# Five-inch FPV racing drone

## Who needs it and why
Pilots who race and fly freestyle through goggles want a quadcopter that arrives built and tuned. They crash often and repair at the field. Battery, radio and goggles are their own.

## Goals
- Full thrust is at least 6 times the flying weight.
- The camera tilts by hand from level to 40° up and stays where it is set.
- A broken arm can be replaced alone, with hand tools.
- On flat ground, no rigid frame part, screw or electronics touches.
- GPS has a clear view of the sky.

## Limits
- 3,000 a year.
- At most 500 g without battery.
- Race class: propellers up to 127 mm (5 inches), motor-to-motor diagonal up to 280 mm.
- A 200 N knock at any motor, across the arm, breaks nothing in the frame.
- Blades clear everything fixed by at least 3 mm.
- Full throttle for 5 s at the end of a hard flight, in air of 40 °C.
- Dry-weather flying; no sealing needed.

## Must fit
- Battery: six cells, 25.2 V at most, about 220 g, 76 mm long, XT60 plug.
- Digital camera: 20 mm wide, M2 thread in each side, 15 mm lens barrel.
- Video transmitter: 37.8 x 44 x 14.4 mm, 9 V, 8 W, with a 5.8 GHz aerial.
- GPS module: 20 x 20 x 7 mm, 5 V.
- Radio receiver: 11 x 18 x 4 mm, 5 V, with a T-shaped 868/915 MHz aerial 148 mm across.
- Pilots swap electronics, so the frame takes both standard hole squares, 30.5 mm (M3) and 20 mm (M2).

**Design reasoning**

## What thrust and crashes ask

At the mass limit the craft flies at (0.50 + 0.22) kg x 9.81 = 7.1 N. Six times that is 42 N, or 10.6 N a motor. I take a bought 2208 outrunner of 1,800 rpm/V, rated for 36 A on six cells. With this propeller it gives 15 N at 35 A, so four draw 140 A at full throttle.

Each arm therefore carries 15 N at its tip in flight and 200 N in a crash. At full thrust the battery presses on its seat with 60 N x 220/710 = 19 N.

## Where the propellers may sweep

| Question | Taken | Alternative, and why it loses |
|---|---|---|
| Motor diagonal | 250 mm | 220 mm: the discs reach 14.4 mm from the centreline, inside the top plate's 16.5 mm half-width and level with it. 280 mm: 18 % more bending in the arm |
| Arms | four, clamped | One-piece X, about 200 mm square: one broken arm scraps it all |
| Video transmitter | in a bay behind the boards | Above the boards: plates 45 mm apart instead of 30, and the battery higher |
| Frame sheet | woven carbon/epoxy | Phenolic laminate: insulates and passes radio, but has about a fifth of the strength, and its arm breaks at about 100 N |

The last choice is the most open to question. Carbon conducts beside soldered joints and screens the aerials, but phenolic, which carries the thrust easily, does not carry the crash load. The check returns to this.

## An arm that comes out alone

The arm is 6 mm thick and 15 mm wide. Its weakest section is at the outer clamp screw, 83 mm from the motor: 15 N x 83 / ((15 - 3.2) x 6²/6) = 18 MPa.

Each root lies between the 2 mm bottom plate and a 2 mm clamp plate, held by three M3 screws. One goes into a press nut. One goes into a short standoff. The third runs on through its press nut as a post for the boards. One arm shape serves all four corners, because two of them lie on their other face.

## Thirty millimetres between the plates

The board post sets the height in the middle. A 30 mm screw passes 10 mm of plates and arm, then a 1.5 mm press-nut head, two 6.6 mm grommets and a 3.9 mm lock nut. Its tip stays 2 mm short of the top plate. The grommets keep motor vibration from the gyro.

Nothing in the rear bay has screws of its own. On each rear standoff the video aerial's holder takes 12.5 mm, the cradle's eye 1.5 mm and the tail mount's sleeve 16 mm, which makes 30 mm. The top plate shuts them all in.

The tail mount carries GPS and receiver behind the end of the top plate. The video aerial's sleeve bends away from the blades.

## A camera that tilts and holds

The camera pivots on two M2 screws between side plates, whose tabs sit in slots of both main plates. Soft mounts are squeezed against its sides, and friction holds the angle. The top plate is open in front of the lens, so the guard on the lens can dip into the gap. That guard stops the travel at 12° down and 45° up.

## What touches the ground

A soft guard under each motor has a skid that stands 6.2 mm beyond the bottom plate. The lowest screw heads, at the front bumper, stand 3.65 mm beyond it. The guard's 1.2 mm seat also sets the motor screw: 10 - 1.2 - 6 = 2.8 mm enters the motor. With the seat crushed flat it is 4.0 mm, and the coils start at 4.3 mm.

## Pieces, materials and processes

| Pieces | Material | Process | What it asks of the shape |
|---|---|---|---|
| Bottom, clamp, top and side plates; arms | woven carbon/epoxy, 2 mm; arms 6 mm | routed from sheet, edges sanded smooth where leads and strap pass and beside the capacitor | one thickness, round inside corners, drilled reliefs in the tab slots |
| Guards, bumpers, cradle, camera mounts, lens guard, tail mount, aerial holder | TPU | moulded, which suits 12,000 guards a year | draft, even walls; slides for side openings |
| Propellers, two of each hand | polycarbonate | injection-moulded | blades that do not overlap along the axis, a cored hub, edges thick enough to fill |
| Battery pad | rubber | die-cut from adhesive-backed strip | one thickness, round corners |
| Speed controller, flight controller | FR4 | etched, machine-placed, reflowed | heavy copper for the motor current, free rings round the holes |

Motors, camera, radio and video units, aerials, standoffs, screws, nuts, grommets, capacitor and its sleeve, plug and strap are bought.

## Order of assembly

1. Press the nuts into the clamp plate. Lay the arms between it and the bottom plate, then fit the twelve screws and the short standoffs.
2. Fit the bumpers with the long standoffs, then guards and motors.
3. Shrink the sleeve onto the capacitor. Set the speed controller on its posts with capacitor and battery lead, and solder the motor leads. Add the flight controller and the lock nuts.
4. Stand the camera with its side plates in the slots.
5. Slip tail mount, cradle and aerial holder over the standoffs, in that order.
6. Screw on the top plate, stick on the pad and thread the strap.
7. Check each motor's direction, then fit the propellers last.

## Check against the brief

| Target | Verdict |
|---|---|
| Thrust 6 times weight | Met on 15 N a motor: 60 N / 7.0 N = 8.6 |
| Tilt 0 to 40° up | Met: 12° down to 45° up |
| Tilt stays set | To be tested |
| Arm replaced alone | Met: three clamp screws and four motor screws, but the top plate must come off to reach the board post's nut |
| Nothing rigid on flat ground | Met: 2.5 mm to spare at the front bumper's screws |
| GPS sees the sky | To be tested: it lies behind the top plate's end, but the video aerial's thin coax crosses over its front edge |
| 500 g | To be weighed: about 490 g, from 128 g of frame sheet, 36 g of steel screws, 302 g of other pieces and some 25 g of wires and board components |
| Propeller and diagonal | Met: 127 mm of 127 mm allowed, and 250 mm of 280 mm |
| 200 N knock | To be tested at the arm, plates and press nuts. The arm's net section sees 200 x 83 / 70.8 = 234 MPa, and the sheet breaks at 600 MPa, but the stress is higher at the screw hole's edge |
| Blades clear by 3 mm | Met: about 6 mm, at the video aerial's sleeve |
| 5 s of full throttle | To be tested: the speed controller is estimated to reach 126 °C |
| Battery, units and hole squares | Fits met: pad 76 mm long; 20 mm between the camera mounts; room of 38 x 44.2 x 14.5 mm for the video unit, and 20.2 x 20.2 x 12 mm for GPS, tape and receiver; 3.2 mm holes on the 30.5 mm square, 2.2 mm on the 20 mm one. The 9 V and 5 V supplies are still to be worked out in the flight controller's circuit |
| Arrives tuned | Open: the flight controller's settings have to be found in test flights |

Weak spots that I accept or leave open:

- **Frame sheet.** Besides breaking at half the knock, a phenolic frame is estimated to ring at about 75 Hz, which is low for the flight controller. Carbon/epoxy is about seven times as stiff, which lifts that to some 75 x √7 = 200 Hz, and its arm has a factor of 600 / 234 = 2.6 at 200 N, before the hole's notch is counted. I would not release it for flight before the arm, plates and press nuts are tested at that load, and the range of both aerials beside the sheet. The speed controller's board lies 4 mm from the clamp plate. The capacitor's can, 10 mm across in that plate's 11 mm notch, has an insulating sleeve 0.2 mm thick. That leaves 0.3 mm on each side, and the can moves with the board on its grommets, so whether the sleeve wears through there has to be tested too.
- **Heat.** The boards need moving air. Full throttle for much over 10 s, or 37 A held in still air, overheats the speed controller. It therefore needs a sensor beside its transistors, which isn't in the model yet, and a setting that eases the motor current down from 130 °C, just above the 126 °C estimated for the brief's 5 s. Whether that comes in time, and whether the thrust left still lands the craft, has to be tested before release.
- **Supply.** The XT60 is rated for 60 A and sees 140 A in bursts. Before release, a heating test must show that the plug bears the brief's 5 s at the end of a hard flight, and any longer burst until the speed controller eases it down. If the plug doesn't bear them, the current has to be capped lower. One 470 µF capacitor is little for 140 A, and the voltage peaks are still to be measured.
- **Motor pattern.** The arm takes four M3 screws on a 16 mm circle. Motors with the 16 x 19 mm pattern do not fit.
- **Moulds.** Guards and tail mount have shut-offs of only 1°, which will wear. They have to be opened to about 3° before the moulds are cut.

design.py (build123d, millimetres) builds the pieces and their assembly, and ends with product, the parts list, where each made piece names the folder of its shop programs. Its other words: bodies: what moves as one, the first standing still; joins: how the copies of a body hold; joints: a tree, each at 0 in the pose drawn; holds_by: the pair that keeps a setting, or hand, or load; stops: copies that meet at the end of a range; cables: drawn only; order: each copy with the way it comes from, and how far; show: about six seconds of the product at work; in_place: wound, tied or threaded where it sits; yearly: how many are made in a year; spec: the ratings, loads, sizes and flows of such a product. Part 1 of 2:

FILE: design.py
"""250 mm, 5-inch FPV quadcopter, lying on its back on its four motor shafts, nose toward -y."""
from math import asin, atan2, cos, degrees, hypot, radians, sin

from build123d import *


DIAGONAL = 250
PLATE_T = 2
ARM_T = 6
ARM_W = 15
BODY_GAP = 30  # between bottom and top plate
M3_HOLE, M2_HOLE, PRESS_NUT_HOLE = 3.2, 2.2, 4.2
STACK, MINI_STACK = 30.5, 20  # the two standard hole squares of flight electronics
REAR_BAY_Y = 59.5
LOBE_SCREW_R = 42
POST_X, POST_D = 12.5, 5
NOSE_POST_Y, MID_POST_Y, TAIL_POST_Y = -64.5, 28, 88.5
CORNER_R, ARM_CORNER_R, WINDOW_R = 1.2, 1.8, 0.8
LOBE = [(16.5, 5.5), (36, 25), (33.5, 33.5), (25, 36), (20, 31), (16.5, 31)]
NOSE = [(0, -69.5), (8.5, -68), (12.5, -69.5), (16.5, -67), (17, -63), (15.3, -60.5)]
NECK = [(15.3, -39), (14, -36), (14, -33)]
REAR_BAY = [(15, 32.5), (15, 38.5), (18, 41), (18, 46.5), (15, 48.5), (15, 68.5), (18, 71)]
TAIL = [(18, 89.5), (13.5, 93.3), (8, 91), (5, 87.5), (0, 87)]
CENTRE_WINDOW = 4.8
SHIELD_WINDOW = [(0, -24.5), (5, -21.5), (5, -17), (0, -11.5)]
CAMERA_WINDOW = [(0, -63), (5, -60), (5, -55), (0, -52)]
CABLE_SLOT, CABLE_SLOT_Y = (10.5, 5), -38.3
CAPACITOR_WINDOW, CAPACITOR_WINDOW_Y = (9, 18), 26
SWIRL_VENT, SWIRL_RADII = [(-5, -0.6), (0.8, 7.6), (0.8, 5.3), (-2.8, -0.6)], (6, 5.5)  # about the rear bay's centre
TIE_SLOT, TIE_SLOT_AT, TIE_SLOT_ANGLE = (6, 2.5), (4.5, 77), 35
ARM_ROOT = [(20.4, 31), (16.5, 31), (14, 33.5), (9.5, 33.5), (6, 29), (6, 17.5), (0.1, 11.5), (0.1, 3.4), (3.4, 0.1), (10.7, 0.1)]
ARM_PAD = [(-11.5, 7.5), (-7, 11.3), (7.4, 11.3), (12, 7), (12, -2.8), (19.2, -7.2), (19.9, -9.5), (15.7, -11.3), (-7, -11.3), (-11.5, -7.5)]
SHAFT_HOLE = 6.5  # under the motor shaft's turning end
CLAMP_END = [(14, 33.5), (5.5, 33.5)]
CLAMP_NOTCH_Y, CLAMP_WINDOW = 15.5, 10
TOP_HALF_W, TOP_LUG = 16.5, 17.5
VIEW_GAP_X, VIEW_GAP_Y = 8, -56.8  # the top plate is open in front of the lens
TOP_NOSE = [(VIEW_GAP_X, VIEW_GAP_Y), (VIEW_GAP_X, -66), (11, -68.3), (15, -68.3), (TOP_HALF_W, -66)]
TOP_WINDOWS, TOP_WINDOW = [-47, 44, 60, 76], (15, 11)
SIDE_X = 11.75
TAB_YS, TAB_L, TAB_PLAY, RELIEF_D = [-52.5, -41.7], 5.6, 0.2, 1
SIDE_FRONT, SIDE_BACK, SIDE_WAIST, SHOULDER_RELIEF = -61.5, -36, 4, 1.7

# Motor: outrunner 2208 with four M3 on a 16 mm circle and an M5 shaft
MOTOR_D, MOTOR_H, MOTOR_STUD, MOTOR_SHAFT = 28.5, 20, 13, 5
MOTOR_PCD, MOTOR_BASE_D, MOTOR_BASE_T, MOTOR_SEAT = 16, 23, 4, 11
STATOR_D, STATOR_H, BEARING_TUBE_D, BEARING_BORE = 22, 8, 9, 4

# Propeller, 127 across, about 100 mm pitch: 15 N at 30,000 rpm and 35 A
HUB_D, HUB_H, HUB_BORE = 13, 6.5, 5.1
HUB_BARREL, ROOT_FILLET = 100, 1.2  # the hub's side bulges with this radius, for draft both ways
HUB_POCKET, HUB_POCKET_R, HUB_POCKET_DEEP = (3.4, 1.5), 4.4, 4
BLADE = [  # radius, trailing edge, leading edge, rise between them, thickness; the root swells into the hub
    (3.5, -4.8, 5, 1, 5), (6, -4.1, 4.9, 2.6, 4), (9, -4.2, 5.4, 3.8, 3.1), (13, -4.6, 6.3, 4.7, 2.5), (20, -4.8, 7.6, 5.3, 1.9), (30, -3.7, 8.1, 5.1, 1.6), (40, -2.3, 8, 4.1, 1.4),
    (50, -1.1, 7.8, 2.9, 1.3), (57, -0.4, 7, 2.1, 1.3), (61, -0.1, 5.2, 1.4, 1.3), (63.4, 0, 1.8, 0.5, 1.3)]
AEROFOIL = [(0.12, 0.75), (0.5, 1), (0.85, 0.94), (0.96, 0.62)]  # share of the chord from the trailing edge, share of the thickness
CAMBER = 0.04
BLADE_EDGE = 0.5  # trailing edge and outer blade thick enough to fill
PROPELLER_NUT = (5, 8, 4.5, 6, 11.8)  # thread, flats, hexagon's height, height, flange

DRAFT, WALL, SOFT_PLAY = 1, 1.5, 0.1
GUARD = [(-13.9, 7.5), (-7.6, 13.3), (8.2, 13.3), (14, 7.8), (14, -1.6), (21.2, -6.2), (22, -10.4), (16.3, -13.3), (-7.6, -13.3), (-13.9, -7.5)]
GUARD_CROWN = [(-7.5, 4), (-4, 7.4), (4.3, 7.4), (7.6, 4.2), (8, -1.8), (17, -6.8), (17.6, -9), (14.4, -10), (-4, -7.4), (-7.5, -4)]
GUARD_SKIRT, GUARD_SKIRT_FROM, GUARD_RIM, GUARD_CROWN_H = 5.8, -7, 1.6, 4.6
GUARD_SEAT = 1.2  # an M3 x 10 enters the motor 2.8, and stays short of the coils even with this seat crushed flat
SKID_D, SKID_TOP_D, SKID_H = 14.4, 4.5, 8.2
HEAD_BORE, GUARD_HOLLOW = 6.1, 4
FRONT_BUMPER = [(0, -71.8), (8.5, -69.9), (12.7, -71.4), (18, -68), (18.8, -63.5), (17.7, -60.3), (9, -60.6), (0, -63.5)]
FRONT_SKID = [(0, -70.5), (9.3, -68.3), (9.3, -61.9), (0, -64.8)]
FRONT_SKID_TOP, FRONT_SKID_H = [(0, -68.8), (5.5, -67.3), (5.5, -64), (0, -65.7)], 4
REAR_BUMPER = [(10, 81.8), (14, 84), (18, 84), (18.6, 82.3), (20.6, 82.3), (20.6, 88), (19.2, 91), (13.7, 95.2), (7, 92.6), (4.5, 89.4), (0, 88.7)]
BUMPER_H, FRONT_SEAT, REAR_SEAT = 2.6, 2, 1.5
EYE_D, EYE_BORE, EYE_T = 8.2, POST_D + SOFT_PLAY, 3
SLEEVE_ROOT_D, SLEEVE_TIP_D = 8, 7.6
CRADLE_Y, CRADLE_H, CRADLE_EDGE, CRADLE_CORNER = 60, 17.5, 2.5, 4
CRADLE_WINDOW, CRADLE_WINDOW_AT = (26, 7), (-3, 9.5)
CRADLE_NOTCH, CRADLE_VENT, CRADLE_LIP = (15, 4.5), (26, 32), 0.7
GPS_LIP = 1
TAIL_BOX, TAIL_BOX_Y, TAIL_BOX_H, TAIL_DROP = (23.6, 23.6), 105.5, 15, 1
TAIL_WINDOW, TAIL_WINDOW_Y, TAIL_WINDOW_DEEP, STEM_SLOT = (13.6, 16), 100, 4.5, (4.4, 7)
FORK = [(3.5, 116), (11.6, 112), (12.2, 118.5), (17, 128.5), (16, 131.5), (12.8, 131.5), (9.5, 124)]
FORK_SIDE = [(110, 0), (117.5, 0), (122, 3.8), (126, 3.8), (132, 1), (132, -2), (127.5, -4.5), (121, -5.5), (116, -11), (110, -11)]
FORK_SLOT, FORK_SLOT_AT, FORK_SLOT_ANGLE = (4.4, 1.8), (8.8, 119), 60
SQUEEZE = 0.2  # the aerials' bores are so much under size
HOLDER_BAR, HOLDER_BOSS = 2.5, 7
MOUNT_FLANGE, MOUNT_BOSS, MOUNT_BOSS_H = (17, 16), (9, 7), 2.3
LENS_GUARD_D, LENS_GUARD_BACK_D, LENS_GUARD_MOUTH, LENS_GUARD_L, LENS_GUARD_GRIP, LENS_GUARD_RIM = 19.4, 17.4, 17.8, 3.6, 1.8, 1
LENS_GUARD_STRETCH, LENS_GUARD_LEAD_IN = 0.3, 0.4  # on the radius of the lens barrel
LENS_GUARD_LIP = (1, 0.8)  # bears on the lens's rim
PAD, PAD_NOTCH, PAD_CORNER, PAD_T = (28, 76), 4, 1.5, 3  # as long as a six-cell battery, which it holds clear of the screw heads

# Bought units
CAMERA_W, CAMERA_FRONT, CAMERA_BACK, LENS_D, LENS_REACH = 20, 7, 8, 15, 15
CAMERA_Y, CAMERA_Z, CAMERA_TILT = -53, 26, 15
VIDEO_UNIT = (37.8, 44, 14.4)
GPS, FOAM_TAPE, RECEIVER = (20, 20, 7), (10, 15, 1), (11, 18, 4)
T_SPAN, T_WIRE, T_CAP, T_CAP_D, T_SLEEVE, T_SLEEVE_D, T_STEM, T_Y = 148, 1.6, 12, 2.4, 38, 4.6, 8, 124
AERIAL_AT, AERIAL_Z, AERIAL_HEADING = (9.5, 96), 17.5, -24
AERIAL_FOOT, AERIAL_FLATS = 9, 3.8  # a hexagon that keys it, in a bore that its 3.5 mm MMCX plug passes
AERIAL_SLEEVE_D, AERIAL_D = 4.6, 2.2
AERIAL_BEND, AERIAL_RISE = 12, 38  # radius and angle of the sleeve, which turns away from the blades
AERIAL_HEAD, AERIAL_HEAD_AT, AERIAL_HEAD_WAY = (13, 8.5), (35.5, 86, 28.5), (0.7, 0.7, -0.1)
AERIAL_STEP, AERIAL_COLLAR = (10, 1), (4.5, 1.5)
CAPACITOR_D, CAPACITOR_L, CAPACITOR_Y, CAPACITOR_Z, CAPACITOR_LEAD = 10, 12, 32.5, 33.8, 0.6
CAPACITOR_BED = (8, 9, 3.5)
CAPACITOR_SLEEVE, CAPACITOR_SHRINK = 0.2, 0.05  # the sleeve's wall, and how much its bore is drawn under size, on the radius
STRAP_W, STRAP_T = 20, 1.2
XT60, XT60_AT = (15.6, 16, 8.2), (-29, 4)
WAVE_WASHER = (2.2, 5, 0.5)  # keeps the camera's clamp tight
PRESS_NUT_D, PRESS_NUT_H, PRESS_NUT_SHANK = 5.6, 1.5, 4.28  # its knurl, 4.7 across, cuts into the laminate and is drawn as a plain press fit
TIE, TIE_HEAD, TIE_Z = (2.5, 1), (4.5, 3.5, 4.5), 14
TAPE, TAPE_AT = (40, 14, 0.3), 85
MOTOR_LEAD, BATTERY_LEAD = 1.8, 3.4
LEAD_DROPS = [(-18.2, 27), (-16.5, 23.8)]  # the battery leads run along the outer side of the cradle's sleeve, clear of the GPS plug
GROMMET_D, GROMMET_H, BOARD_HOLE, BOARD_T = 6, 6.6, 4, 1.6

# Boards, seen from their top sides, which face the top plate
ESC, BOARD_CORNER = (41, 46), 3
TONGUE_W, TONGUE_END = 16, 35.5  # carries the capacitor
FC = (39, 39)
PHASE_X, PHASE_PITCH, PHASE_HOLE = 18.4, 3.9, 1.5  # six motor pads along each side
BATTERY_PAD, BATTERY_HOLE = (8, 19.2), 3.5
CAPACITOR_PAD, CAPACITOR_HOLE = (2.5, 34), 0.9
SOCKET_IN, SOCKET_H, TAIL_SOCKET_X = 3.4, 3, 5.5

# Levels above the floor
Z_SEAT = MOTOR_STUD
Z_ARM = Z_SEAT + MOTOR_H
Z_BOTTOM = Z_ARM + ARM_T
Z_BELLY = Z_BOTTOM + PLATE_T
Z_CLAMP = Z_ARM - PLATE_T
Z_TOP = Z_BOTTOM - BODY_GAP
Z_DECK = Z_TOP - PLATE_T
Z_CRADLE = Z_BOTTOM - CRADLE_H
Z_TAIL = Z_BOTTOM - TAIL_DROP
Z_RECEIVER = Z_TAIL - WALL - RECEIVER[2]
Z_GPS = Z_RECEIVER - FOAM_TAPE[2] - GPS[2]
Z_GROMMETS = [Z_CLAMP - PRESS_NUT_H - GROMMET_H * (k + 0.5) for k in (0, 1)]  # under the press nuts
Z_ESC, Z_FC = [z + BOARD_T / 2 for z in Z_GROMMETS]

ON_BASE = (Align.CENTER, Align.CENTER, Align.MIN)
HANGING = (Align.CENTER, Align.CENTER, Align.MAX)


def pair(x, y):
    return [(-x, y), (x, y)]


def four(x, y):
    return pair(x, -y) + pair(x, y)


def both_sides(half):
    return half + [(-x, y) for x, y in reversed(half) if x]


def fore(points):
    """The same run of corners on the nose side."""
    return [(x, -y) for x, y in reversed(points)]


def on_arm(x, y):
    """A point of the frame's rear right quarter, along and across its arm."""
    a = radians(45)
    return (x * cos(a) + y * sin(a), x * sin(a) - y * cos(a))


def outline(points, radius=CORNER_R):
    """A polygon with round corners, facing up."""
    clockwise = sum(a[0] * b[1] - a[1] * b[0] for a, b in zip(points, points[1:] + points[:1])) < 0
    with BuildSketch() as shape:
        Polygon(*(points[::-1] if clockwise else points), align=None)
        fillet(shape.vertices(), radius)
    return shape.sketch


def drafted(shape, reach):
    """A prism from z = 0 to reach, narrowing on its way."""
    with BuildPart() as prism:
        extrude(shape, amount=reach)
        draft(prism.faces().sort_by(Axis.Z)[1:-1], Plane.XY, DRAFT if reach > 0 else -DRAFT)
    return prism.part


STACK_SCREWS = four(STACK / 2, STACK / 2)
LOBE_SCREWS = four(LOBE_SCREW_R * cos(radians(45)), LOBE_SCREW_R * sin(radians(45)))
MID_POSTS = four(POST_X, MID_POST_Y)
NOSE_POSTS, TAIL_POSTS = pair(POST_X, NOSE_POST_Y), pair(POST_X, TAIL_POST_Y)
TAB_SLOTS = [p for y in TAB_YS for p in pair(SIDE_X, y)]
TAB_SLOT = (PLATE_T + TAB_PLAY, TAB_L + TAB_PLAY)
BELLY = both_sides(NOSE + NECK + fore(LOBE) + LOBE + REAR_BAY + TAIL)
MOUNT_T = SIDE_X - PLATE_T / 2 - CAMERA_W / 2
MOUNT_FACE = CAMERA_W / 2 + MOUNT_T + MOUNT_BOSS_H
LENS_GUARD_FRONT = LENS_REACH - LENS_GUARD_GRIP + LENS_GUARD_L
AERIAL = Pos(*AERIAL_AT) * Rot(Z=AERIAL_HEADING)
PAD_CORNERS = [(PAD[0] / 2, MID_POST_Y - PAD_NOTCH), (POST_X - PAD_NOTCH, MID_POST_Y - PAD_NOTCH), (POST_X - PAD_NOTCH, MID_POST_Y + PAD_NOTCH),
               (PAD[0] / 2, MID_POST_Y + PAD_NOTCH), (PAD[0] / 2, PAD[1] / 2)]
PAD_OUTLINE = both_sides(fore(PAD_CORNERS) + PAD_CORNERS)


def tab_slots():
    """Slots for the side plates' tabs, with a drilled relief in each corner."""
    with BuildSketch() as slots:
        with Locations(*TAB_SLOTS):
            Rectangle(*TAB_SLOT)
            with GridLocations(*TAB_SLOT, 2, 2):
                Circle(RELIEF_D / 2)
    return slots.sketch


def swirl_vent():
    with BuildSketch() as vent:
        with BuildLine():
            RadiusArc(*SWIRL_VENT[:2], SWIRL_RADII[0])
            Line(*SWIRL_VENT[1:3])
            RadiusArc(*SWIRL_VENT[2:], -SWIRL_RADII[1])
            Line(SWIRL_VENT[3], SWIRL_VENT[0])
        make_face()
        fillet(vent.vertices(), WINDOW_R)
    return vent.sketch


def make_bottom_plate():
    with BuildPart() as plate:
        with BuildSketch():
            add(outline(BELLY))
            for window in (SHIELD_WINDOW, CAMERA_WINDOW):
                add(outline(both_sides(window)), mode=Mode.SUBTRACT)
            RectangleRounded(CENTRE_WINDOW, CENTRE_WINDOW, WINDOW_R, rotation=45, mode=Mode.SUBTRACT)
            with Locations((0, CABLE_SLOT_Y)):
                SlotOverall(*CABLE_SLOT, rotation=90, mode=Mode.SUBTRACT)
            with Locations((0, CAPACITOR_WINDOW_Y)):
                RectangleRounded(*CAPACITOR_WINDOW, WINDOW_R, mode=Mode.SUBTRACT)
            with Locations((0, REAR_BAY_Y)), PolarLocations(0, 2):
                add(swirl_vent(), mode=Mode.SUBTRACT)
            for side, place in zip((-1, 1), pair(*TIE_SLOT_AT)):
                with Locations(place):
                    SlotOverall(*TIE_SLOT, rotation=side * TIE_SLOT_ANGLE, mode=Mode.SUBTRACT)
            add(tab_slots(), mode=Mode.SUBTRACT)
        extrude(amount=PLATE_T)
        with Locations(*STACK_SCREWS, *LOBE_SCREWS, *MID_POSTS, *NOSE_POSTS, *TAIL_POSTS):
            Hole(M3_HOLE / 2)
        with Locations((0, REAR_BAY_Y)), GridLocations(STACK, STACK, 2, 2):
            Hole(M3_HOLE / 2)
        with Locations((0, 0), (0, REAR_BAY_Y)), GridLocations(MINI_STACK, MINI_STACK, 2, 2):
            Hole(M2_HOLE / 2)
    return plate.part


def make_arm():
    """Along x from the frame's centre; two of the four lie on their other face."""
    with BuildPart() as arm:
        with BuildSketch():
            root = [on_arm(*p) for p in ARM_ROOT]
            root[0], root[-1] = (root[0][0], -ARM_W / 2), (root[-1][0], ARM_W / 2)
            add(outline(root + [(DIAGONAL / 2 + x, y) for x, y in ARM_PAD], ARM_CORNER_R))
        extrude(amount=ARM_T / 2, both=True)
        with Locations(*[on_arm(*screws[-1]) for screws in (STACK_SCREWS, MID_POSTS, LOBE_SCREWS)]):
            Hole(M3_HOLE / 2)
        with Locations(on_arm(MINI_STACK / 2, MINI_STACK / 2)):
            Hole(M2_HOLE / 2)
        with Locations((DIAGONAL / 2, 0)):
            Hole(SHAFT_HOLE / 2)
            with PolarLocations(MOTOR_PCD / 2, 4, 45):
                Hole(M3_HOLE / 2)
    return arm.part


def make_clamp_plate():
    """Closes the arm joint; notched at the back for the capacitor."""
    with BuildPart() as plate:
        with BuildSketch():
            add(outline(both_sides(fore(LOBE + CLAMP_END[:1]) + LOBE + CLAMP_END + [(CLAMP_END[1][0], CLAMP_NOTCH_Y)])))
            RectangleRounded(CLAMP_WINDOW, CLAMP_WINDOW, 2, rotation=45, mode=Mode.SUBTRACT)
            add(outline(both_sides(SHIELD_WINDOW)), mode=Mode.SUBTRACT)
        extrude(amount=PLATE_T)
        with Locations(*STACK_SCREWS, *LOBE_SCREWS):
            Hole(PRESS_NUT_HOLE / 2)
        with Locations(*MID_POSTS):
            Hole(M3_HOLE / 2)
        with GridLocations(MINI_STACK, MINI_STACK, 2, 2):  # in line with the bottom plate's and the arms'
            Hole(M2_HOLE / 2)
    return plate.part


def make_top_plate():
    waist = STRAP_W / 2 + 1  # the strap lies in a notch of each edge
    flank = [(TOP_HALF_W - STRAP_T, waist), (TOP_LUG, waist + 2), (TOP_LUG, MID_POST_Y + 4), (TOP_HALF_W, MID_POST_Y + 8)]
    with BuildPart() as plate:
        with BuildSketch():
            add(outline(both_sides(TOP_NOSE + fore(flank) + flank + [(TOP_HALF_W, TAIL[0][1] + 1)] + TAIL[1:])))
            with Locations(*[(0, y) for y in TOP_WINDOWS]):
                RectangleRounded(*TOP_WINDOW, 3, mode=Mode.SUBTRACT)
            add(tab_slots(), mode=Mode.SUBTRACT)
        extrude(amount=PLATE_T)
        with Locations(*NOSE_POSTS, *MID_POSTS, *TAIL_POSTS):
            Hole(M3_HOLE / 2)
    return plate.part


def make_side_plate():
    """Lying flat, about the camera's pivot: x toward the tail, y toward the bottom plate."""
    front, back, high, low = SIDE_FRONT - CAMERA_Y, SIDE_BACK - CAMERA_Y, Z_BOTTOM - CAMERA_Z, Z_TOP - CAMERA_Z
    waist = [(back, low + 5), (back - SIDE_WAIST, low + 10), (back - SIDE_WAIST, high - 10), (back, high - 5)]
    with BuildPart() as plate:
        with BuildSketch():
            add(outline([(front, high), (front, low), (back, low), *waist, (back, high)], 1))
            with Locations(*[(y - CAMERA_Y, (high + low) / 2) for y in TAB_YS]):
                Rectangle(TAB_L, BODY_GAP + 2 * PLATE_T)
                with GridLocations(TAB_L + SHOULDER_RELIEF, BODY_GAP, 2, 2):
                    Circle(SHOULDER_RELIEF / 2, mode=Mode.SUBTRACT)
            RectangleRounded(*MOUNT_BOSS, 2, mode=Mode.SUBTRACT)
        extrude(amount=PLATE_T / 2, both=True)
    return plate.part


def guard_pocket():
    """The room of the arm's motor pad inside a guard, open toward the frame."""
    with BuildPart() as pocket:
        with BuildSketch():
            offset(outline(ARM_PAD, ARM_CORNER_R), SOFT_PLAY)
            with Locations((GUARD_SKIRT_FROM, 0)):
                Rectangle(10, 30, align=(Align.MAX, Align.CENTER))
        extrude(amount=-GUARD_SKIRT, taper=-DRAFT)
        Cylinder(SHAFT_HOLE / 2, GUARD_HOLLOW, align=ON_BASE)
    return pocket.part

def make_guard_right():
    """About the motor's axis, on the arm's outer face: a skirt round the pad, a ridge out to the horn and a domed skid."""
    foot = outline(GUARD, 2)
    with BuildPart() as guard:
        loft([Pos(Z=-GUARD_SKIRT) * foot, Pos(Z=GUARD_RIM) * scale(foot, 0.985, about=(0, 0, 0), mode=Mode.PRIVATE), Pos(Z=GUARD_CROWN_H) * outline(GUARD_CROWN, 1.5)], ruled=True)
        with Locations((0, 0, GUARD_CROWN_H)):
            Cone(SKID_D / 2, SKID_TOP_D / 2, SKID_H - GUARD_CROWN_H, align=ON_BASE)
        fillet(guard.edges().group_by(Axis.Z)[-1], 3)
        add(guard_pocket(), mode=Mode.SUBTRACT)
        with Locations((0, 0, GUARD_SEAT)), PolarLocations(MOTOR_PCD / 2, 4, 45):
            Cone(HEAD_BORE / 2, HEAD_BORE / 2 + 0.3, SKID_H, align=ON_BASE, mode=Mode.SUBTRACT)
            Hole(M3_HOLE / 2)
    return guard.part


def make_guard_left():
    return mirror(make_guard_right(), Plane.XZ)


def bumper_pocket(y):
    """The room of the bottom plate inside the bumper whose screws lie at y."""
    with BuildPart() as pocket:
        with BuildSketch(), Locations((0, -y)):
            add(outline(BELLY))
        extrude(amount=-PLATE_T)
    return pocket.part

def bumper(y, rim, corner, seat, skid=()):
    """Caps an end of the bottom plate, about its two screws."""
    with BuildPart() as body:
        with Locations((0, -y, -PLATE_T)):
            add(drafted(outline(both_sides(rim), corner), PLATE_T + BUMPER_H))
        fillet(body.edges().group_by(Axis.Z)[-1], corner - 0.2)
        if skid:
            loft([Pos(0, -y, z) * outline(both_sides(half)) for z, half in skid])
        add(bumper_pocket(y), mode=Mode.SUBTRACT)
        with Locations((0, 0, seat)), Locations(*pair(POST_X, 0)):
            Cylinder(HEAD_BORE / 2, BUMPER_H, align=ON_BASE, mode=Mode.SUBTRACT)
            Hole(M3_HOLE / 2)
    return body.part


def make_front_bumper():
    return bumper(NOSE_POST_Y, FRONT_BUMPER, 1.3, FRONT_SEAT, [(BUMPER_H, FRONT_SKID), (FRONT_SKID_H, FRONT_SKID_TOP)])


def make_rear_bumper():
    return bumper(TAIL_POST_Y, REAR_BUMPER, 0.8, REAR_SEAT)


def cradle_room():
    """The video unit's room in the cradle, and its mouth toward the tail, which is a lip's width smaller."""
    wide, long, high = VIDEO_UNIT
    with BuildPart() as room:
        with BuildSketch(Plane.XY.offset(WALL)):
            RectangleRounded(wide + 2 * SOFT_PLAY, long + 2 * SOFT_PLAY, CRADLE_CORNER - WALL)
        extrude(amount=CRADLE_H - 2 * WALL)
        chamfer(room.edges().group_by(Axis.Z)[-1], CRADLE_EDGE - 1)
        with BuildSketch(Plane.XZ), Locations((0, WALL)):
            Rectangle(wide - 2 * CRADLE_LIP, high - CRADLE_LIP, align=(Align.CENTER, Align.MIN))
        extrude(amount=-long - 2 * WALL - EYE_D)
    return room.part


def cradle_notch():
    """For the cables, at the video unit's front."""
    with BuildPart() as notch:
        with BuildSketch(Plane.XZ):
            w, h = CRADLE_NOTCH
            Polygon(*both_sides([(w / 2, 0), (w / 2 - 1, h)]), align=None)
        extrude(amount=VIDEO_UNIT[1] / 2 + 2 * WALL)
    return notch.part


def cradle_window():
    with BuildPart() as window:
        with BuildSketch(Plane.YZ), Locations(CRADLE_WINDOW_AT):
            RectangleRounded(*CRADLE_WINDOW, 2)
        extrude(amount=2 * VIDEO_UNIT[0], both=True)
    return window.part


def make_cradle():
    """A sleeve round the video unit, which slides in from the tail; the tail standoffs then bar the mouth.
    Its eyes slip over four standoffs, the front two as sleeves that reach the top plate."""
    wide, long, _ = VIDEO_UNIT
    with BuildPart() as cradle:
        with BuildSketch():
            RectangleRounded(wide + 2 * WALL + 0.4, long + 2 * WALL + 0.4, CRADLE_CORNER)
        extrude(amount=CRADLE_H, taper=DRAFT / 2)
        chamfer(cradle.edges().group_by(Axis.Z)[-1], CRADLE_EDGE)
        for posts, toward, thick in ((MID_POSTS[2:], Align.MIN, EYE_T), (TAIL_POSTS, Align.MAX, WALL)):  # eyes
            with BuildSketch(), Locations(*[(x, y - CRADLE_Y) for x, y in posts]):
                Circle(EYE_D / 2)
                Rectangle(EYE_D, abs(posts[0][1] - CRADLE_Y) - long / 2, align=(Align.CENTER, toward))
                Circle(EYE_BORE / 2, mode=Mode.SUBTRACT)
            extrude(amount=thick)
        with Locations(*pair(POST_X, MID_POST_Y - CRADLE_Y)):
            Cone(SLEEVE_TIP_D / 2, SLEEVE_ROOT_D / 2, Z_CRADLE - Z_TOP, align=HANGING)
            Cylinder(EYE_BORE / 2, Z_CRADLE - Z_TOP, align=HANGING, mode=Mode.SUBTRACT)
        add([cradle_room(), cradle_notch(), cradle_window()], mode=Mode.SUBTRACT)
        with BuildSketch():
            RectangleRounded(*CRADLE_VENT, 2)
        extrude(amount=CRADLE_H, mode=Mode.SUBTRACT)
    return cradle.part


def tail_openings():
    """The window over the receiver, a notch for the T aerial's stem and coax, and a slot in each fork."""
    with BuildPart() as openings:
        with BuildSketch(Plane.XY.offset(-TAIL_WINDOW_DEEP)):
            with Locations(FORK_SLOT_AT):
                SlotOverall(*FORK_SLOT, rotation=FORK_SLOT_ANGLE)
            mirror(about=Plane.YZ)
            with Locations((0, TAIL_WINDOW_Y)):
                RectangleRounded(*TAIL_WINDOW, 1)
            with Locations((0, TAIL_BOX_Y + TAIL_BOX[1] / 2)):
                Rectangle(*STEM_SLOT)
        extrude(amount=2 * TAIL_WINDOW_DEEP, taper=-DRAFT)
    return openings.part


def gps_pocket():
    """From the box's mouth at z = 0: a lead-in, a lip all round, and the room for GPS and receiver."""
    seat, room = Z_GPS - Z_TAIL + TAIL_BOX_H, [side + 2 * SOFT_PLAY for side in GPS[:2]]
    with BuildPart() as pocket:
        with BuildSketch():
            RectangleRounded(*room, 1 + GPS_LIP)
        extrude(amount=GPS_LIP, taper=45)
        extrude(pocket.faces().sort_by(Axis.Z)[-1], amount=seat - GPS_LIP)
        with BuildSketch(Plane.XY.offset(seat)):
            RectangleRounded(*room, 1)
        extrude(amount=TAIL_BOX_H - WALL - seat, taper=DRAFT / 2)
    return pocket.part


def make_tail_mount():
    """Deck on z = 0: sleeves for the tail standoffs, a box for receiver and GPS, and two forks with closed eyes for the T aerial."""
    with BuildPart() as mount:
        for reach in (5, -TAIL_BOX_H):
            add(drafted(outline(FORK, 1), reach))
        with BuildSketch(Plane.YZ):
            add(outline(FORK_SIDE, 2))
            with Locations((T_Y, 0)):
                Circle((T_SLEEVE_D - SQUEEZE) / 2, mode=Mode.SUBTRACT)
        extrude(amount=T_SLEEVE / 2, mode=Mode.INTERSECT)
        with Locations((POST_X, TAIL_POST_Y)):
            Cone(EYE_D / 2 - 0.2, EYE_D / 2, TAIL_BOX_H, align=HANGING)
            Cylinder(EYE_D / 2, TAIL_DROP, align=ON_BASE)
        with BuildSketch(), Locations((POST_X - 2.5, TAIL_POST_Y + 4.5)):  # web from sleeve to box
            Rectangle(2.8, 5)
        extrude(amount=-TAIL_BOX_H, taper=DRAFT)
        mirror(about=Plane.YZ)
        with BuildSketch(), Locations((0, TAIL_BOX_Y)):
            RectangleRounded(*TAIL_BOX, 2)
        extrude(amount=-TAIL_BOX_H, taper=DRAFT / 2)
        with Locations((0, TAIL_BOX_Y, -TAIL_BOX_H)):
            add(gps_pocket(), mode=Mode.SUBTRACT)
        add(tail_openings(), mode=Mode.SUBTRACT)
        with Locations(*TAIL_POSTS):
            Hole(EYE_BORE / 2)
    return mount.part


def aerial_socket(reach=AERIAL_FOOT):
    """Keys the video aerial's foot."""
    with BuildPart() as socket:
        with BuildSketch(Plane.YZ):
            RegularPolygon((AERIAL_FLATS - SQUEEZE) / 2, 6, major_radius=False)
        extrude(amount=reach)
    return socket.part


def make_aerial_holder():
    """Along x from the video aerial's inner end: a boss for its foot, two sleeves for the tail standoffs and a bar between them."""
    with BuildPart() as holder:
        with BuildSketch() as boss:
            RectangleRounded(AERIAL_FOOT, HOLDER_BOSS, 1, align=(Align.MIN, Align.CENTER))
        with BuildSketch() as yoke:
            with Locations(AERIAL.inverse() * Pos(0, TAIL_POST_Y)):
                Rectangle(2 * POST_X, HOLDER_BAR)
            with Locations(AERIAL.inverse()), Locations(*TAIL_POSTS):
                Circle(EYE_D / 2)
        for reach in (-HOLDER_BOSS / 2, HOLDER_BOSS / 2):
            add(drafted(boss.sketch, reach))
        for end in (Z_TOP, Z_CRADLE):
            add(drafted(yoke.sketch, end - AERIAL_Z))
        add(aerial_socket(), mode=Mode.SUBTRACT)
        with Locations(AERIAL.inverse()), Locations(*TAIL_POSTS):
            Hole(EYE_BORE / 2)
    return holder.part


def make_camera_mount():
    """The flange lies between camera and side plate; the boss keys into the plate and takes the screw's squeeze."""
    with BuildPart() as mount:
        with BuildSketch():
            RectangleRounded(*MOUNT_FLANGE, 3)
        extrude(amount=-MOUNT_T)
        with BuildSketch(Plane.XY.offset(-MOUNT_T)):
            RectangleRounded(*MOUNT_BOSS, 2)
        extrude(amount=-MOUNT_BOSS_H)
        Hole(M2_HOLE / 2)
    return mount.part


def make_lens_guard():
    bore, lip = LENS_D / 2 - LENS_GUARD_STRETCH, LENS_D / 2 - LENS_GUARD_LIP[0]
    with BuildPart() as guard:
        with BuildSketch(Plane.XZ):
            Polygon((bore + LENS_GUARD_LEAD_IN, 0), (LENS_GUARD_BACK_D / 2, 0), (LENS_GUARD_D / 2, LENS_GUARD_L - LENS_GUARD_RIM), (LENS_GUARD_D / 2, LENS_GUARD_L),
                    (LENS_GUARD_MOUTH / 2, LENS_GUARD_L), (lip, LENS_GUARD_GRIP + LENS_GUARD_LIP[1]), (lip, LENS_GUARD_GRIP), (bore, LENS_GUARD_GRIP), (bore, LENS_GUARD_LEAD_IN), align=None)
        revolve()
    return guard.part


def camber_line(trail, lead, rise, t):
    """Across and up, at the share t of a blade's chord."""
    return trail + (lead - trail) * t, HUB_H / 2 + rise * (t - 0.5) + 4 * CAMBER * (lead - trail) * t * (1 - t)


def blade_section(radius, trail, lead, rise, thick):
    """A cambered aerofoil with a round nose and a thin trailing edge."""
    half = [(0, BLADE_EDGE / 2)] + [(t, full * thick / 2) for t, full in AEROFOIL]
    points = [Vector(radius, *camber_line(trail, lead, rise, t)) + (0, 0, up) for t, up in half + [(1, 0)] + [(t, -up) for t, up in reversed(half)]]
    with BuildLine() as section:
        Spline(*points)
        Line(points[-1], points[0])
    return Face(section.wire())


def make_propeller_ccw():
    """Hub on z = 0, thrust along +z, blades blended into it. The flanged lock nut clamps the hub on the bell's seat, and friction carries the torque."""
    blade = loft([blade_section(*row) for row in BLADE])
    with BuildPart() as propeller:
        with BuildSketch(Plane.XZ.rotated((0, 0, 60))), Locations((0, HUB_H / 2)):
            Rectangle(HUB_D, 2 * HUB_H, align=(Align.MIN, Align.CENTER))
            with Locations((HUB_D / 2 - HUB_BARREL, 0)):
                Circle(HUB_BARREL, mode=Mode.INTERSECT)
        revolve()
        with PolarLocations(0, 3):
            add(blade)
        fillet(propeller.edges(Select.NEW), ROOT_FILLET)
        Cylinder(2 * BLADE[-1][0], HUB_H, align=ON_BASE, mode=Mode.INTERSECT)
        with BuildSketch(), PolarLocations(HUB_POCKET_R, 3, 60):
            SlotOverall(*HUB_POCKET, rotation=90)
        extrude(amount=HUB_POCKET_DEEP, taper=DRAFT, mode=Mode.SUBTRACT)
        Hole(HUB_BORE / 2)
    return propeller.part


def make_propeller_cw():
    return mirror(make_propeller_ccw(), Plane.XZ)


def make_battery_pad():
    with BuildPart() as pad:
        with BuildSketch():
            add(outline(PAD_OUTLINE, PAD_CORNER))
        extrude(amount=PAD_T)
    return pad.part


def board(corners):
    with BuildPart() as bare:
        with BuildSketch():
            add(outline(corners, BOARD_CORNER))
        extrude(amount=BOARD_T)
        with Locations(*STACK_SCREWS):
            Hole(BOARD_HOLE / 2)
    return bare.part


def make_speed_controller():
    x, y = ESC[0] / 2, ESC[1] / 2
    with BuildPart() as controller:
        add(board(both_sides([(x, -y), (x, y), (TONGUE_W / 2, y), (TONGUE_W / 2, TONGUE_END)])))
        with GridLocations(2 * PHASE_X, PHASE_PITCH, 2, 6):
            Hole(PHASE_HOLE / 2)
        with Locations(*pair(*BATTERY_PAD)):
            Hole(BATTERY_HOLE / 2)
        with Locations(*pair(*CAPACITOR_PAD)):
            Hole(CAPACITOR_HOLE / 2)
    return controller.part


def make_flight_controller():
    x, y = FC[0] / 2, FC[1] / 2
    return board(both_sides([(x, -y), (x, y)]))


# Bought parts

def make_motor_base():
    with BuildPart() as base:
        with BuildSketch():
            Circle(MOTOR_BASE_D / 2)
            with PolarLocations(MOTOR_BASE_D / 2, 4):
                Circle(4.5, mode=Mode.SUBTRACT)
        extrude(amount=MOTOR_BASE_T)
        Cylinder(BEARING_TUBE_D / 2, MOTOR_H - 3, align=ON_BASE)
        with PolarLocations(MOTOR_PCD / 2, 4, 45):
            Hole(1.5)
        Hole(BEARING_BORE / 2 + 0.04)
    return base.part


def make_motor_stator():
    with BuildPart() as stator:
        with Locations((0, 0, MOTOR_BASE_T + 0.3 + STATOR_H / 2 + 1.8)):
            Cylinder(STATOR_D / 2, STATOR_H)
            Cylinder(STATOR_D / 2 - 0.6, STATOR_H + 3.6)  # the coils stand out at both ends
            with PolarLocations(STATOR_D * 0.42, 12):
                Box(STATOR_D * 0.3, 0.9, MOTOR_H, mode=Mode.SUBTRACT)
        Hole(BEARING_TUBE_D / 2)
    return stator.part


def make_motor_ring():
    """The steel flux ring with its magnets."""
    with BuildPart() as ring:
        with BuildSketch(Plane.XY.offset(MOTOR_BASE_T)):
            Circle(MOTOR_D / 2 - 0.7)
            Circle(MOTOR_BASE_D / 2 + 0.9, mode=Mode.SUBTRACT)
        extrude(amount=STATOR_H + 2.5)
        with BuildSketch(Plane.XY.offset(MOTOR_BASE_T + 2)), PolarLocations(STATOR_D / 2 + 0.9, 14):
            Rectangle(1.3, 4.2)
        extrude(amount=STATOR_H)
    return ring.part


def make_motor_bell():
    r, top = MOTOR_D / 2, MOTOR_H - 1
    with BuildPart() as bell:
        with BuildSketch(Plane.XZ) as section:
            Polygon((0, 0.5), (BEARING_BORE / 2, 0.5), (BEARING_BORE / 2, MOTOR_H - 2.95), (r - 3, MOTOR_H - 2.95), (r - 0.7, MOTOR_BASE_T + STATOR_H + 2.5),
                    (r - 0.7, MOTOR_BASE_T + 0.3), (r, MOTOR_BASE_T + 0.3), (r, top), (MOTOR_SEAT / 2, top), (MOTOR_SEAT / 2, MOTOR_H), (MOTOR_SHAFT / 2, MOTOR_H),
                    (MOTOR_SHAFT / 2, MOTOR_H + MOTOR_STUD - 0.5), (MOTOR_SHAFT / 2 - 0.5, MOTOR_H + MOTOR_STUD), (0, MOTOR_H + MOTOR_STUD), align=None)
            fillet(section.vertices().group_by(Axis.X)[-1].sort_by(Axis.Y)[-1], 4.5)
        revolve()
        with BuildSketch(Plane.XY.offset(MOTOR_H)), PolarLocations(8.8, 6):  # air windows between the spokes
            RectangleRounded(4.6, 5.4, 1.5)
        extrude(amount=-5, mode=Mode.SUBTRACT)
    return bell.part


def make_camera_body():
    """About its pivot, looking along -y; M2 in both sides."""
    with BuildPart() as camera:
        with BuildSketch(Plane.XZ.offset(-CAMERA_BACK)):
            RectangleRounded(CAMERA_W, CAMERA_W, 3)
        extrude(amount=CAMERA_BACK + CAMERA_FRONT)
        chamfer(camera.edges().filter_by(Plane.XZ), 1)
        with Locations(*[Plane.YZ.offset(s * (CAMERA_W / 2 - 2)) for s in (-1, 1)]):
            Cylinder(1, 4, mode=Mode.SUBTRACT)
    return camera.part


def make_camera_lens():
    with BuildPart() as lens:
        with BuildSketch(Plane.XZ.offset(CAMERA_FRONT)):
            Circle(LENS_D / 2)
        extrude(amount=LENS_REACH - CAMERA_FRONT)
        with Locations(Plane.XZ.offset(LENS_REACH)):
            Cone(LENS_D / 2 - 2, LENS_D / 2 - 1, 1, align=HANGING, mode=Mode.SUBTRACT)
            with Locations((0, 0, -12)):
                Sphere(12, arc_size1=66, align=None)
    return lens.part


def block(size, radius):
    with BuildPart() as body:
        with BuildSketch():
            RectangleRounded(*size[:2], radius)
        extrude(amount=size[2])
    return body.part


def make_video_unit():
    with BuildPart() as unit:
        add(block(VIDEO_UNIT, CRADLE_CORNER - WALL))
        chamfer(unit.edges().group_by(Axis.Z)[-1], CRADLE_EDGE - 1)
        with GridLocations(3, 1, 10, 1):  # cooling grooves
            Box(1.4, VIDEO_UNIT[1] - 10, 1.2, mode=Mode.SUBTRACT)
    return unit.part


def make_t_aerial():
    with BuildPart() as aerial:
        with Locations(Plane.YZ):
            Cylinder(T_WIRE / 2, T_SPAN - T_CAP)
            Cylinder(T_SLEEVE_D / 2, T_SLEEVE)
        with Locations(*[Plane.YZ.offset(s * (T_SPAN - T_CAP) / 2) for s in (-1, 1)]):
            Cylinder(T_CAP_D / 2, T_CAP)
        with Locations(Plane.YZ, Plane.ZY):  # the moulded tee
            Cone(3.2, T_SLEEVE_D / 2, 6, align=ON_BASE)
        with Locations(Plane.XZ.offset(-4.5)):
            Cone(3, 1.7, T_STEM + 4.5, align=ON_BASE)
    return aerial.part


def make_video_aerial():
    """Keyed foot on z = 0, a sleeve whose shoulder seats on the holder, stiff coax and head."""
    axis, head = Plane(AERIAL * Plane.YZ.location), Vector(AERIAL_HEAD_AT) - (0, 0, AERIAL_Z)
    with BuildPart() as aerial:
        with BuildSketch(axis.offset(AERIAL_FOOT)):
            Circle(AERIAL_SLEEVE_D / 2)
        bend = Axis(axis.from_local_coords((0, AERIAL_BEND, AERIAL_FOOT)), -axis.x_dir)
        revolve(axis=bend, revolution_arc=AERIAL_RISE)
        knee = Plane(aerial.faces().filter_by(GeomType.PLANE).sort_by(Axis.Z)[-1])
        with BuildLine():
            Spline(knee.origin, head, tangents=(knee.z_dir, AERIAL_HEAD_WAY))
        with BuildSketch(knee):
            Circle(AERIAL_D / 2)
        sweep()
        with Locations(Plane(head, z_dir=AERIAL_HEAD_WAY)):
            Cylinder(AERIAL_HEAD[0] / 2, AERIAL_HEAD[1], align=ON_BASE)
            fillet(aerial.edges().filter_by(GeomType.CIRCLE).filter_by(lambda edge: edge.is_closed).sort_by(SortBy.RADIUS)[-2:], 1.5)
            Cylinder(AERIAL_STEP[0] / 2, AERIAL_STEP[1], align=HANGING)
            Cylinder(AERIAL_COLLAR[0] / 2, AERIAL_STEP[1] + AERIAL_COLLAR[1], align=HANGING)
        with BuildSketch(axis):
            RegularPolygon(AERIAL_FLATS / 2, 6, major_radius=False)
        extrude(amount=AERIAL_FOOT)
    return aerial.part

def make_capacitor():
    """Lying along -y from its lead end; the leads are bent square, through the speed controller's tongue."""
    x, y = CAPACITOR_PAD[0], CAPACITOR_PAD[1] - CAPACITOR_Y
    with BuildPart() as capacitor:
        with BuildLine():
            FilletPolyline((x, -1, 0), (x, y, 0), (x, y, Z_ESC - BOARD_T - 0.5 - CAPACITOR_Z), radius=1)
        with BuildSketch(Plane.XZ.offset(1)), Locations((x, 0)):
            Circle(CAPACITOR_LEAD / 2)
        sweep()
        mirror(about=Plane.YZ)
        with Locations(Plane.XZ):
            Cylinder(CAPACITOR_D / 2, CAPACITOR_L, align=ON_BASE)
        fillet(capacitor.edges().filter_by(GeomType.CIRCLE).sort_by(SortBy.RADIUS)[-2:], 0.7)
        with Locations(Plane.XZ.offset(2.5)):
            Torus(CAPACITOR_D / 2 + 0.5, 0.9, mode=Mode.SUBTRACT)
    return capacitor.part


def make_capacitor_sleeve():
    """Shrunk round the can, which lies in a notch of the clamp plate, whose carbon conducts."""
    with BuildPart() as sleeve:
        with Locations(Plane.XZ):
            Cylinder(CAPACITOR_D / 2 + CAPACITOR_SLEEVE, CAPACITOR_L, align=ON_BASE)
            Cylinder(CAPACITOR_D / 2 - CAPACITOR_SHRINK, CAPACITOR_L, align=ON_BASE, mode=Mode.SUBTRACT)
    return sleeve.part


def make_capacitor_bed():
    """Silicone between the board, z = 0, and the sleeved can, which it steadies on its leads."""
    with BuildPart() as bed:
        add(block(CAPACITOR_BED, 2))
        with Locations((0, 0, CAPACITOR_Z - Z_ESC)):
            Cylinder(CAPACITOR_D / 2 + CAPACITOR_SLEEVE + 0.02, CAPACITOR_L, rotation=(90, 0, 0), mode=Mode.SUBTRACT)
    return bed.part


def make_battery_plug():
    """XT60, its mouth toward -y."""
    w, long, h = XT60
    with BuildPart() as plug:
        with BuildSketch(Plane.XZ) as face:
            Polygon((-w / 2, 0), (w / 2 - 2.5, 0), (w / 2, 2.5), (w / 2, h - 2.5), (w / 2 - 2.5, h), (-w / 2, h), align=None)
        extrude(amount=long / 2, both=True)
        with BuildSketch(Plane.XZ):
            offset(face.sketch_local, -0.8)
            with Locations(*pair(3.6, h / 2)):
                Circle(1.75, mode=Mode.SUBTRACT)
        extrude(amount=long / 2, mode=Mode.SUBTRACT)
    return plug.part


def make_strap():
    """Closed round the top plate and its pad, whose outer face is z = 0."""
    with BuildPart() as strap:
        with BuildSketch(Plane.XZ), Locations((0, (PAD_T + PLATE_T) / 2)):
            RectangleRounded(2 * TOP_HALF_W, PAD_T + PLATE_T + 2 * STRAP_T, STRAP_T)
            Rectangle(2 * (TOP_HALF_W - STRAP_T), PAD_T + PLATE_T, mode=Mode.SUBTRACT)
        extrude(amount=STRAP_W / 2, both=True)
    return strap.part


def make_grommet():
    with BuildPart() as grommet:
        Cylinder(GROMMET_D / 2, GROMMET_H)
        chamfer(grommet.edges().filter_by(GeomType.CIRCLE), 0.5)
        Cylinder(GROMMET_D / 2, BOARD_T, mode=Mode.SUBTRACT)
        Cylinder(BOARD_HOLE / 2, BOARD_T)
        Hole(1.55)
    return grommet.part

def make_standoff(length):
    with BuildPart() as standoff:
        Cylinder(POST_D / 2, length, align=ON_BASE)
        chamfer(standoff.edges().filter_by(GeomType.CIRCLE), 0.2)
        Hole(1.5)
    return standoff.part


def make_button_screw(length):
    """ISO 7380 M3."""
    with BuildPart() as screw:
        with BuildSketch(Plane.XZ):
            with BuildLine():
                Polyline((1.3, 1.65), (0, 1.65), (0, -length), (1.15, -length), (1.5, 0.35 - length), (1.5, 0), (2.85, 0), (2.85, 0.25))
                RadiusArc((2.85, 0.25), (1.3, 1.65), -3)
            make_face()
        revolve()
        with BuildSketch(Plane.XY.offset(1.65)):
            RegularPolygon(1, 6, major_radius=False)
        extrude(amount=-1.1, mode=Mode.SUBTRACT)
    return screw.part


def make_camera_screw():
    """ISO 4762 M2 x 6."""
    with BuildPart() as screw:
        Cylinder(1, 6, align=HANGING)
        Cylinder(1.9, 2, align=ON_BASE)
        with BuildSketch(Plane.XY.offset(2)):
            RegularPolygon(0.75, 6, major_radius=False)
        extrude(amount=-1.1, mode=Mode.SUBTRACT)
    return screw.part


def make_wave_washer():
    """DIN 137 M2, drawn flat."""
    bore, outside, thick = WAVE_WASHER
    with BuildPart() as washer:
        Cylinder(outside / 2, thick, align=ON_BASE)
        Hole(bore / 2)
    return washer.part


def make_lock_nut(thread, flats, body, height, flange=0):
    """With a nylon insert; without a flange, ISO 10511."""
    with BuildPart() as nut:
        with BuildSketch():
            RegularPolygon(flats / 2, 6, major_radius=False)
        extrude(amount=body)
        Cylinder(flats * 0.47, height, align=ON_BASE)
        chamfer(nut.edges().group_by(Axis.Z)[-1], 0.5)
        if flange:
            Cylinder(flange / 2, 1, align=ON_BASE)
        Hole(thread / 2)
    return nut.part


def make_press_nut():
    with BuildPart() as nut:
        Cylinder(PRESS_NUT_D / 2, PRESS_NUT_H, align=ON_BASE)
        Cylinder(PRESS_NUT_SHANK / 2, PRESS_NUT_H, align=HANGING)
        Hole(1.5)
    return nut.part


def make_lead_tie():
    """Drawn closed round a sleeve of the cradle and both battery leads, so that a pull spares the solder."""
    with BuildPart() as tie:
        with BuildSketch():
            with BuildSketch(mode=Mode.PRIVATE) as bundle:
                with Locations(MID_POSTS[2]):
                    Circle((SLEEVE_ROOT_D + SLEEVE_TIP_D) / 4)
                with Locations(*LEAD_DROPS):
                    Circle(BATTERY_LEAD / 2)
                make_hull()
            offset(bundle.sketch, TIE[1])
            add(bundle.sketch, mode=Mode.SUBTRACT)
        extrude(amount=TIE[0])
        with Locations((-POST_X, MID_POST_Y + (SLEEVE_ROOT_D + TIE_HEAD[1]) / 2, TIE[0] / 2)):
            Box(*TIE_HEAD)
    return tie.part


def make_lead_tape():
    """Stuck on an arm's face, z = 0, over the three motor leads."""
    long, wide, thick = TAPE
    with BuildPart() as tape:
        with BuildSketch(Plane.YZ):
            run = [(wide / 2, 0), (2.2 * MOTOR_LEAD, 0), (1.6 * MOTOR_LEAD, -MOTOR_LEAD - 0.1)]
            Polygon(*both_sides(run), *both_sides([(y + thick * (y < wide / 2), z - thick) for y, z in run])[::-1], align=None)
        extrude(amount=long / 2, both=True)
    return tape.part


# Places. Motors 1 to 4: nose +x, tail +x, tail -x, nose -x
OVER = Rot(0, 180, 0)
ARM_ANGLES = [-45, 45, 135, 225]
BLADE_ANGLES = [56.5, 58, 116.5, 2.5]
SPINS = [1, -1, 1, -1]
MOTORS = [Rot(0, 0, a) * Pos(DIAGONAL / 2, 0) for a in ARM_ANGLES]
MOTOR_PLACES = [m * Pos(Z=Z_ARM) * Rot(180, 0, 0) for m in MOTORS]
PROPELLER_PLACES = [Pos(m.position) * Pos(Z=Z_SEAT) * Rot(0, 0, a) * Rot(180, 0, 0) for m, a in zip(MOTORS, BLADE_ANGLES)]
CAMERA = Pos(0, CAMERA_Y, CAMERA_Z) * Rot(CAMERA_TILT, 0, 0)
CAMERA_SIDES = [Pos(0, CAMERA_Y, CAMERA_Z) * Plane(origin=(0, 0, 0), x_dir=(0, s, 0), z_dir=(s, 0, 0)).location for s in (-1, 1)]

if __name__ == "__main__":
    arm, side_plate, camera_mount, grommet = make_arm(), make_side_plate(), make_camera_mount(), make_grommet()
    guard_right, guard_left, ccw, cw = make_guard_right(), make_guard_left(), make_propeller_ccw(), make_propeller_cw()
    base, stator, ring, bell = make_motor_base(), make_motor_stator(), make_motor_ring(), make_motor_bell()
    screw = {length: make_button_screw(length) for length in (10, 12, 16, 30)}
    long_post, short_post, press_nut, camera_screw = make_standoff(BODY_GAP), make_standoff(Z_CLAMP - Z_TOP), make_press_nut(), make_camera_screw()
    m3_nut, m5_nut = make_lock_nut(3, 5.5, 2.4, 3.9), make_lock_nut(*PROPELLER_NUT)
    assembly = Compound(children=[
        Pos(Z=Z_BOTTOM) * make_bottom_plate(),  # Bottom plate-1
        *[Pos(Z=Z_ARM + ARM_T / 2) * Rot(0, 0, a) * Rot(90 - 90 * s, 0, 0) * arm for a, s in zip(ARM_ANGLES, SPINS)],  # Arm
        Pos(Z=Z_CLAMP) * make_clamp_plate(),  # Clamp plate-1
        Pos(Z=Z_DECK) * make_top_plate(),  # Top plate-1
        *[Pos(x, CAMERA_Y, CAMERA_Z) * Plane.YZ.location * side_plate for x in (-SIDE_X, SIDE_X)],  # Side plate
        *[Pos(*p, Z_CLAMP) * OVER * press_nut for p in STACK_SCREWS + LOBE_SCREWS],  # Press nut
        *[Pos(*p, Z_BELLY) * screw[30] for p in STACK_SCREWS],  # Stack screw
        *[Pos(*p, Z_BELLY) * screw[12] for p in LOBE_SCREWS],  # Arm screw
        *[Pos(*p, Z_BELLY) * screw[16] for p in MID_POSTS],  # Standoff screw
        *[Pos(*p, Z_TOP) * short_post for p in MID_POSTS],  # Short standoff
        *[Pos(*p, Z_TOP) * long_post for p in NOSE_POSTS + TAIL_POSTS],  # Long standoff
        Pos(0, NOSE_POST_Y, Z_BELLY) * make_front_bumper(),  # Front bumper-1
        Pos(0, TAIL_POST_Y, Z_BELLY) * make_rear_bumper(),  # Rear bumper-1
        *[Pos(*p, Z_BELLY + seat) * screw[10] for posts, seat in ((NOSE_POSTS, FRONT_SEAT), (TAIL_POSTS, REAR_SEAT)) for p in posts],  # Bumper screw
        *[Pos(*p, Z_DECK) * OVER * screw[10] for p in NOSE_POSTS + MID_POSTS + TAIL_POSTS],  # Top screw
        *[m * Pos(Z=Z_BOTTOM) * guard_right for m in MOTORS[0::2]],  # Right guard
        *[m * Pos(Z=Z_BOTTOM) * guard_left for m in MOTORS[1::2]],  # Left guard
        *[m * Rot(0, 0, a) * Pos(MOTOR_PCD / 2, 0, Z_BOTTOM + GUARD_SEAT) * screw[10] for m in MOTORS for a in ARM_ANGLES],  # Motor screw
        *[m * base for m in MOTOR_PLACES],  # Motor base
        *[m * stator for m in MOTOR_PLACES],  # Motor stator
        *[m * ring for m in MOTOR_PLACES],  # Motor ring
        *[m * bell for m in MOTOR_PLACES],  # Motor bell
        *[p * cw for p in PROPELLER_PLACES[0::2]],  # Propeller CW
        *[p * ccw for p in PROPELLER_PLACES[1::2]],  # Propeller CCW
        *[p * Pos(Z=HUB_H) * m5_nut for p in PROPELLER_PLACES],  # Propeller nut
        *[Pos(*p, z) * grommet for z in Z_GROMMETS for p in STACK_SCREWS],  # Grommet
        Pos(Z=Z_ESC) * OVER * make_speed_controller(),  # Speed controller-1
        Pos(Z=Z_FC) * OVER * make_flight_controller(),  # Flight controller-1
        *[Pos(*p, Z_GROMMETS[1] - GROMMET_H / 2) * OVER * m3_nut for p in STACK_SCREWS],  # Stack nut
        Pos(0, CAPACITOR_Y, CAPACITOR_Z) * make_capacitor(),  # Capacitor-1
        Pos(0, CAPACITOR_Y, CAPACITOR_Z) * make_capacitor_sleeve(),  # Capacitor sleeve-1
        Pos(0, CAPACITOR_Y - CAPACITOR_L / 2, Z_ESC) * make_capacitor_bed(),  # Capacitor bed-1
        Pos(*XT60_AT) * make_battery_plug(),  # Battery plug-1
        Pos(Z=TIE_Z) * make_lead_tie(),  # Lead tie-1
        *[Rot(0, 0, a) * Pos(TAPE_AT, 0, Z_ARM) * make_lead_tape() for a in ARM_ANGLES],  # Lead tape
        CAMERA * make_camera_body(),  # Camera body-1
        CAMERA * make_camera_lens(),  # Camera lens-1
        CAMERA * Plane.XZ.offset(LENS_REACH - LENS_GUARD_GRIP).location * make_lens_guard(),  # Lens guard-1
        *[side * Pos(Z=CAMERA_W / 2) * OVER * camera_mount for side in CAMERA_SIDES],  # Camera mount
        *[side * Pos(Z=MOUNT_FACE) * make_wave_washer() for side in CAMERA_SIDES],  # Wave washer
        *[side * Pos(Z=MOUNT_FACE + WAVE_WASHER[2]) * camera_screw for side in CAMERA_SIDES],  # Camera screw
        Pos(0, CRADLE_Y, Z_CRADLE) * make_cradle(),  # Cradle-1
        Pos(0, CRADLE_Y, Z_BOTTOM - WALL - VIDEO_UNIT[2]) * make_video_unit(),  # Video unit-1
        Pos(0, 0, Z_TAIL) * make_tail_mount(),  # Tail mount-1
        Pos(0, TAIL_BOX_Y, Z_GPS) * block(GPS, 1),  # GPS module-1
        Pos(0, TAIL_BOX_Y, Z_GPS + GPS[2]) * block(FOAM_TAPE, 1),  # Foam tape-1
        Pos(0, TAIL_BOX_Y, Z_RECEIVER) * block(RECEIVER, 1),  # Receiver-1
        Pos(0, T_Y, Z_TAIL) * make_t_aerial(),  # T aerial-1
        Pos(Z=AERIAL_Z) * AERIAL * make_aerial_holder(),  # Aerial holder-1
        Pos(Z=AERIAL_Z) * make_video_aerial(),  # Video aerial-1
        Pos(Z=Z_DECK - PAD_T) * make_battery_pad(),  # Battery pad-1
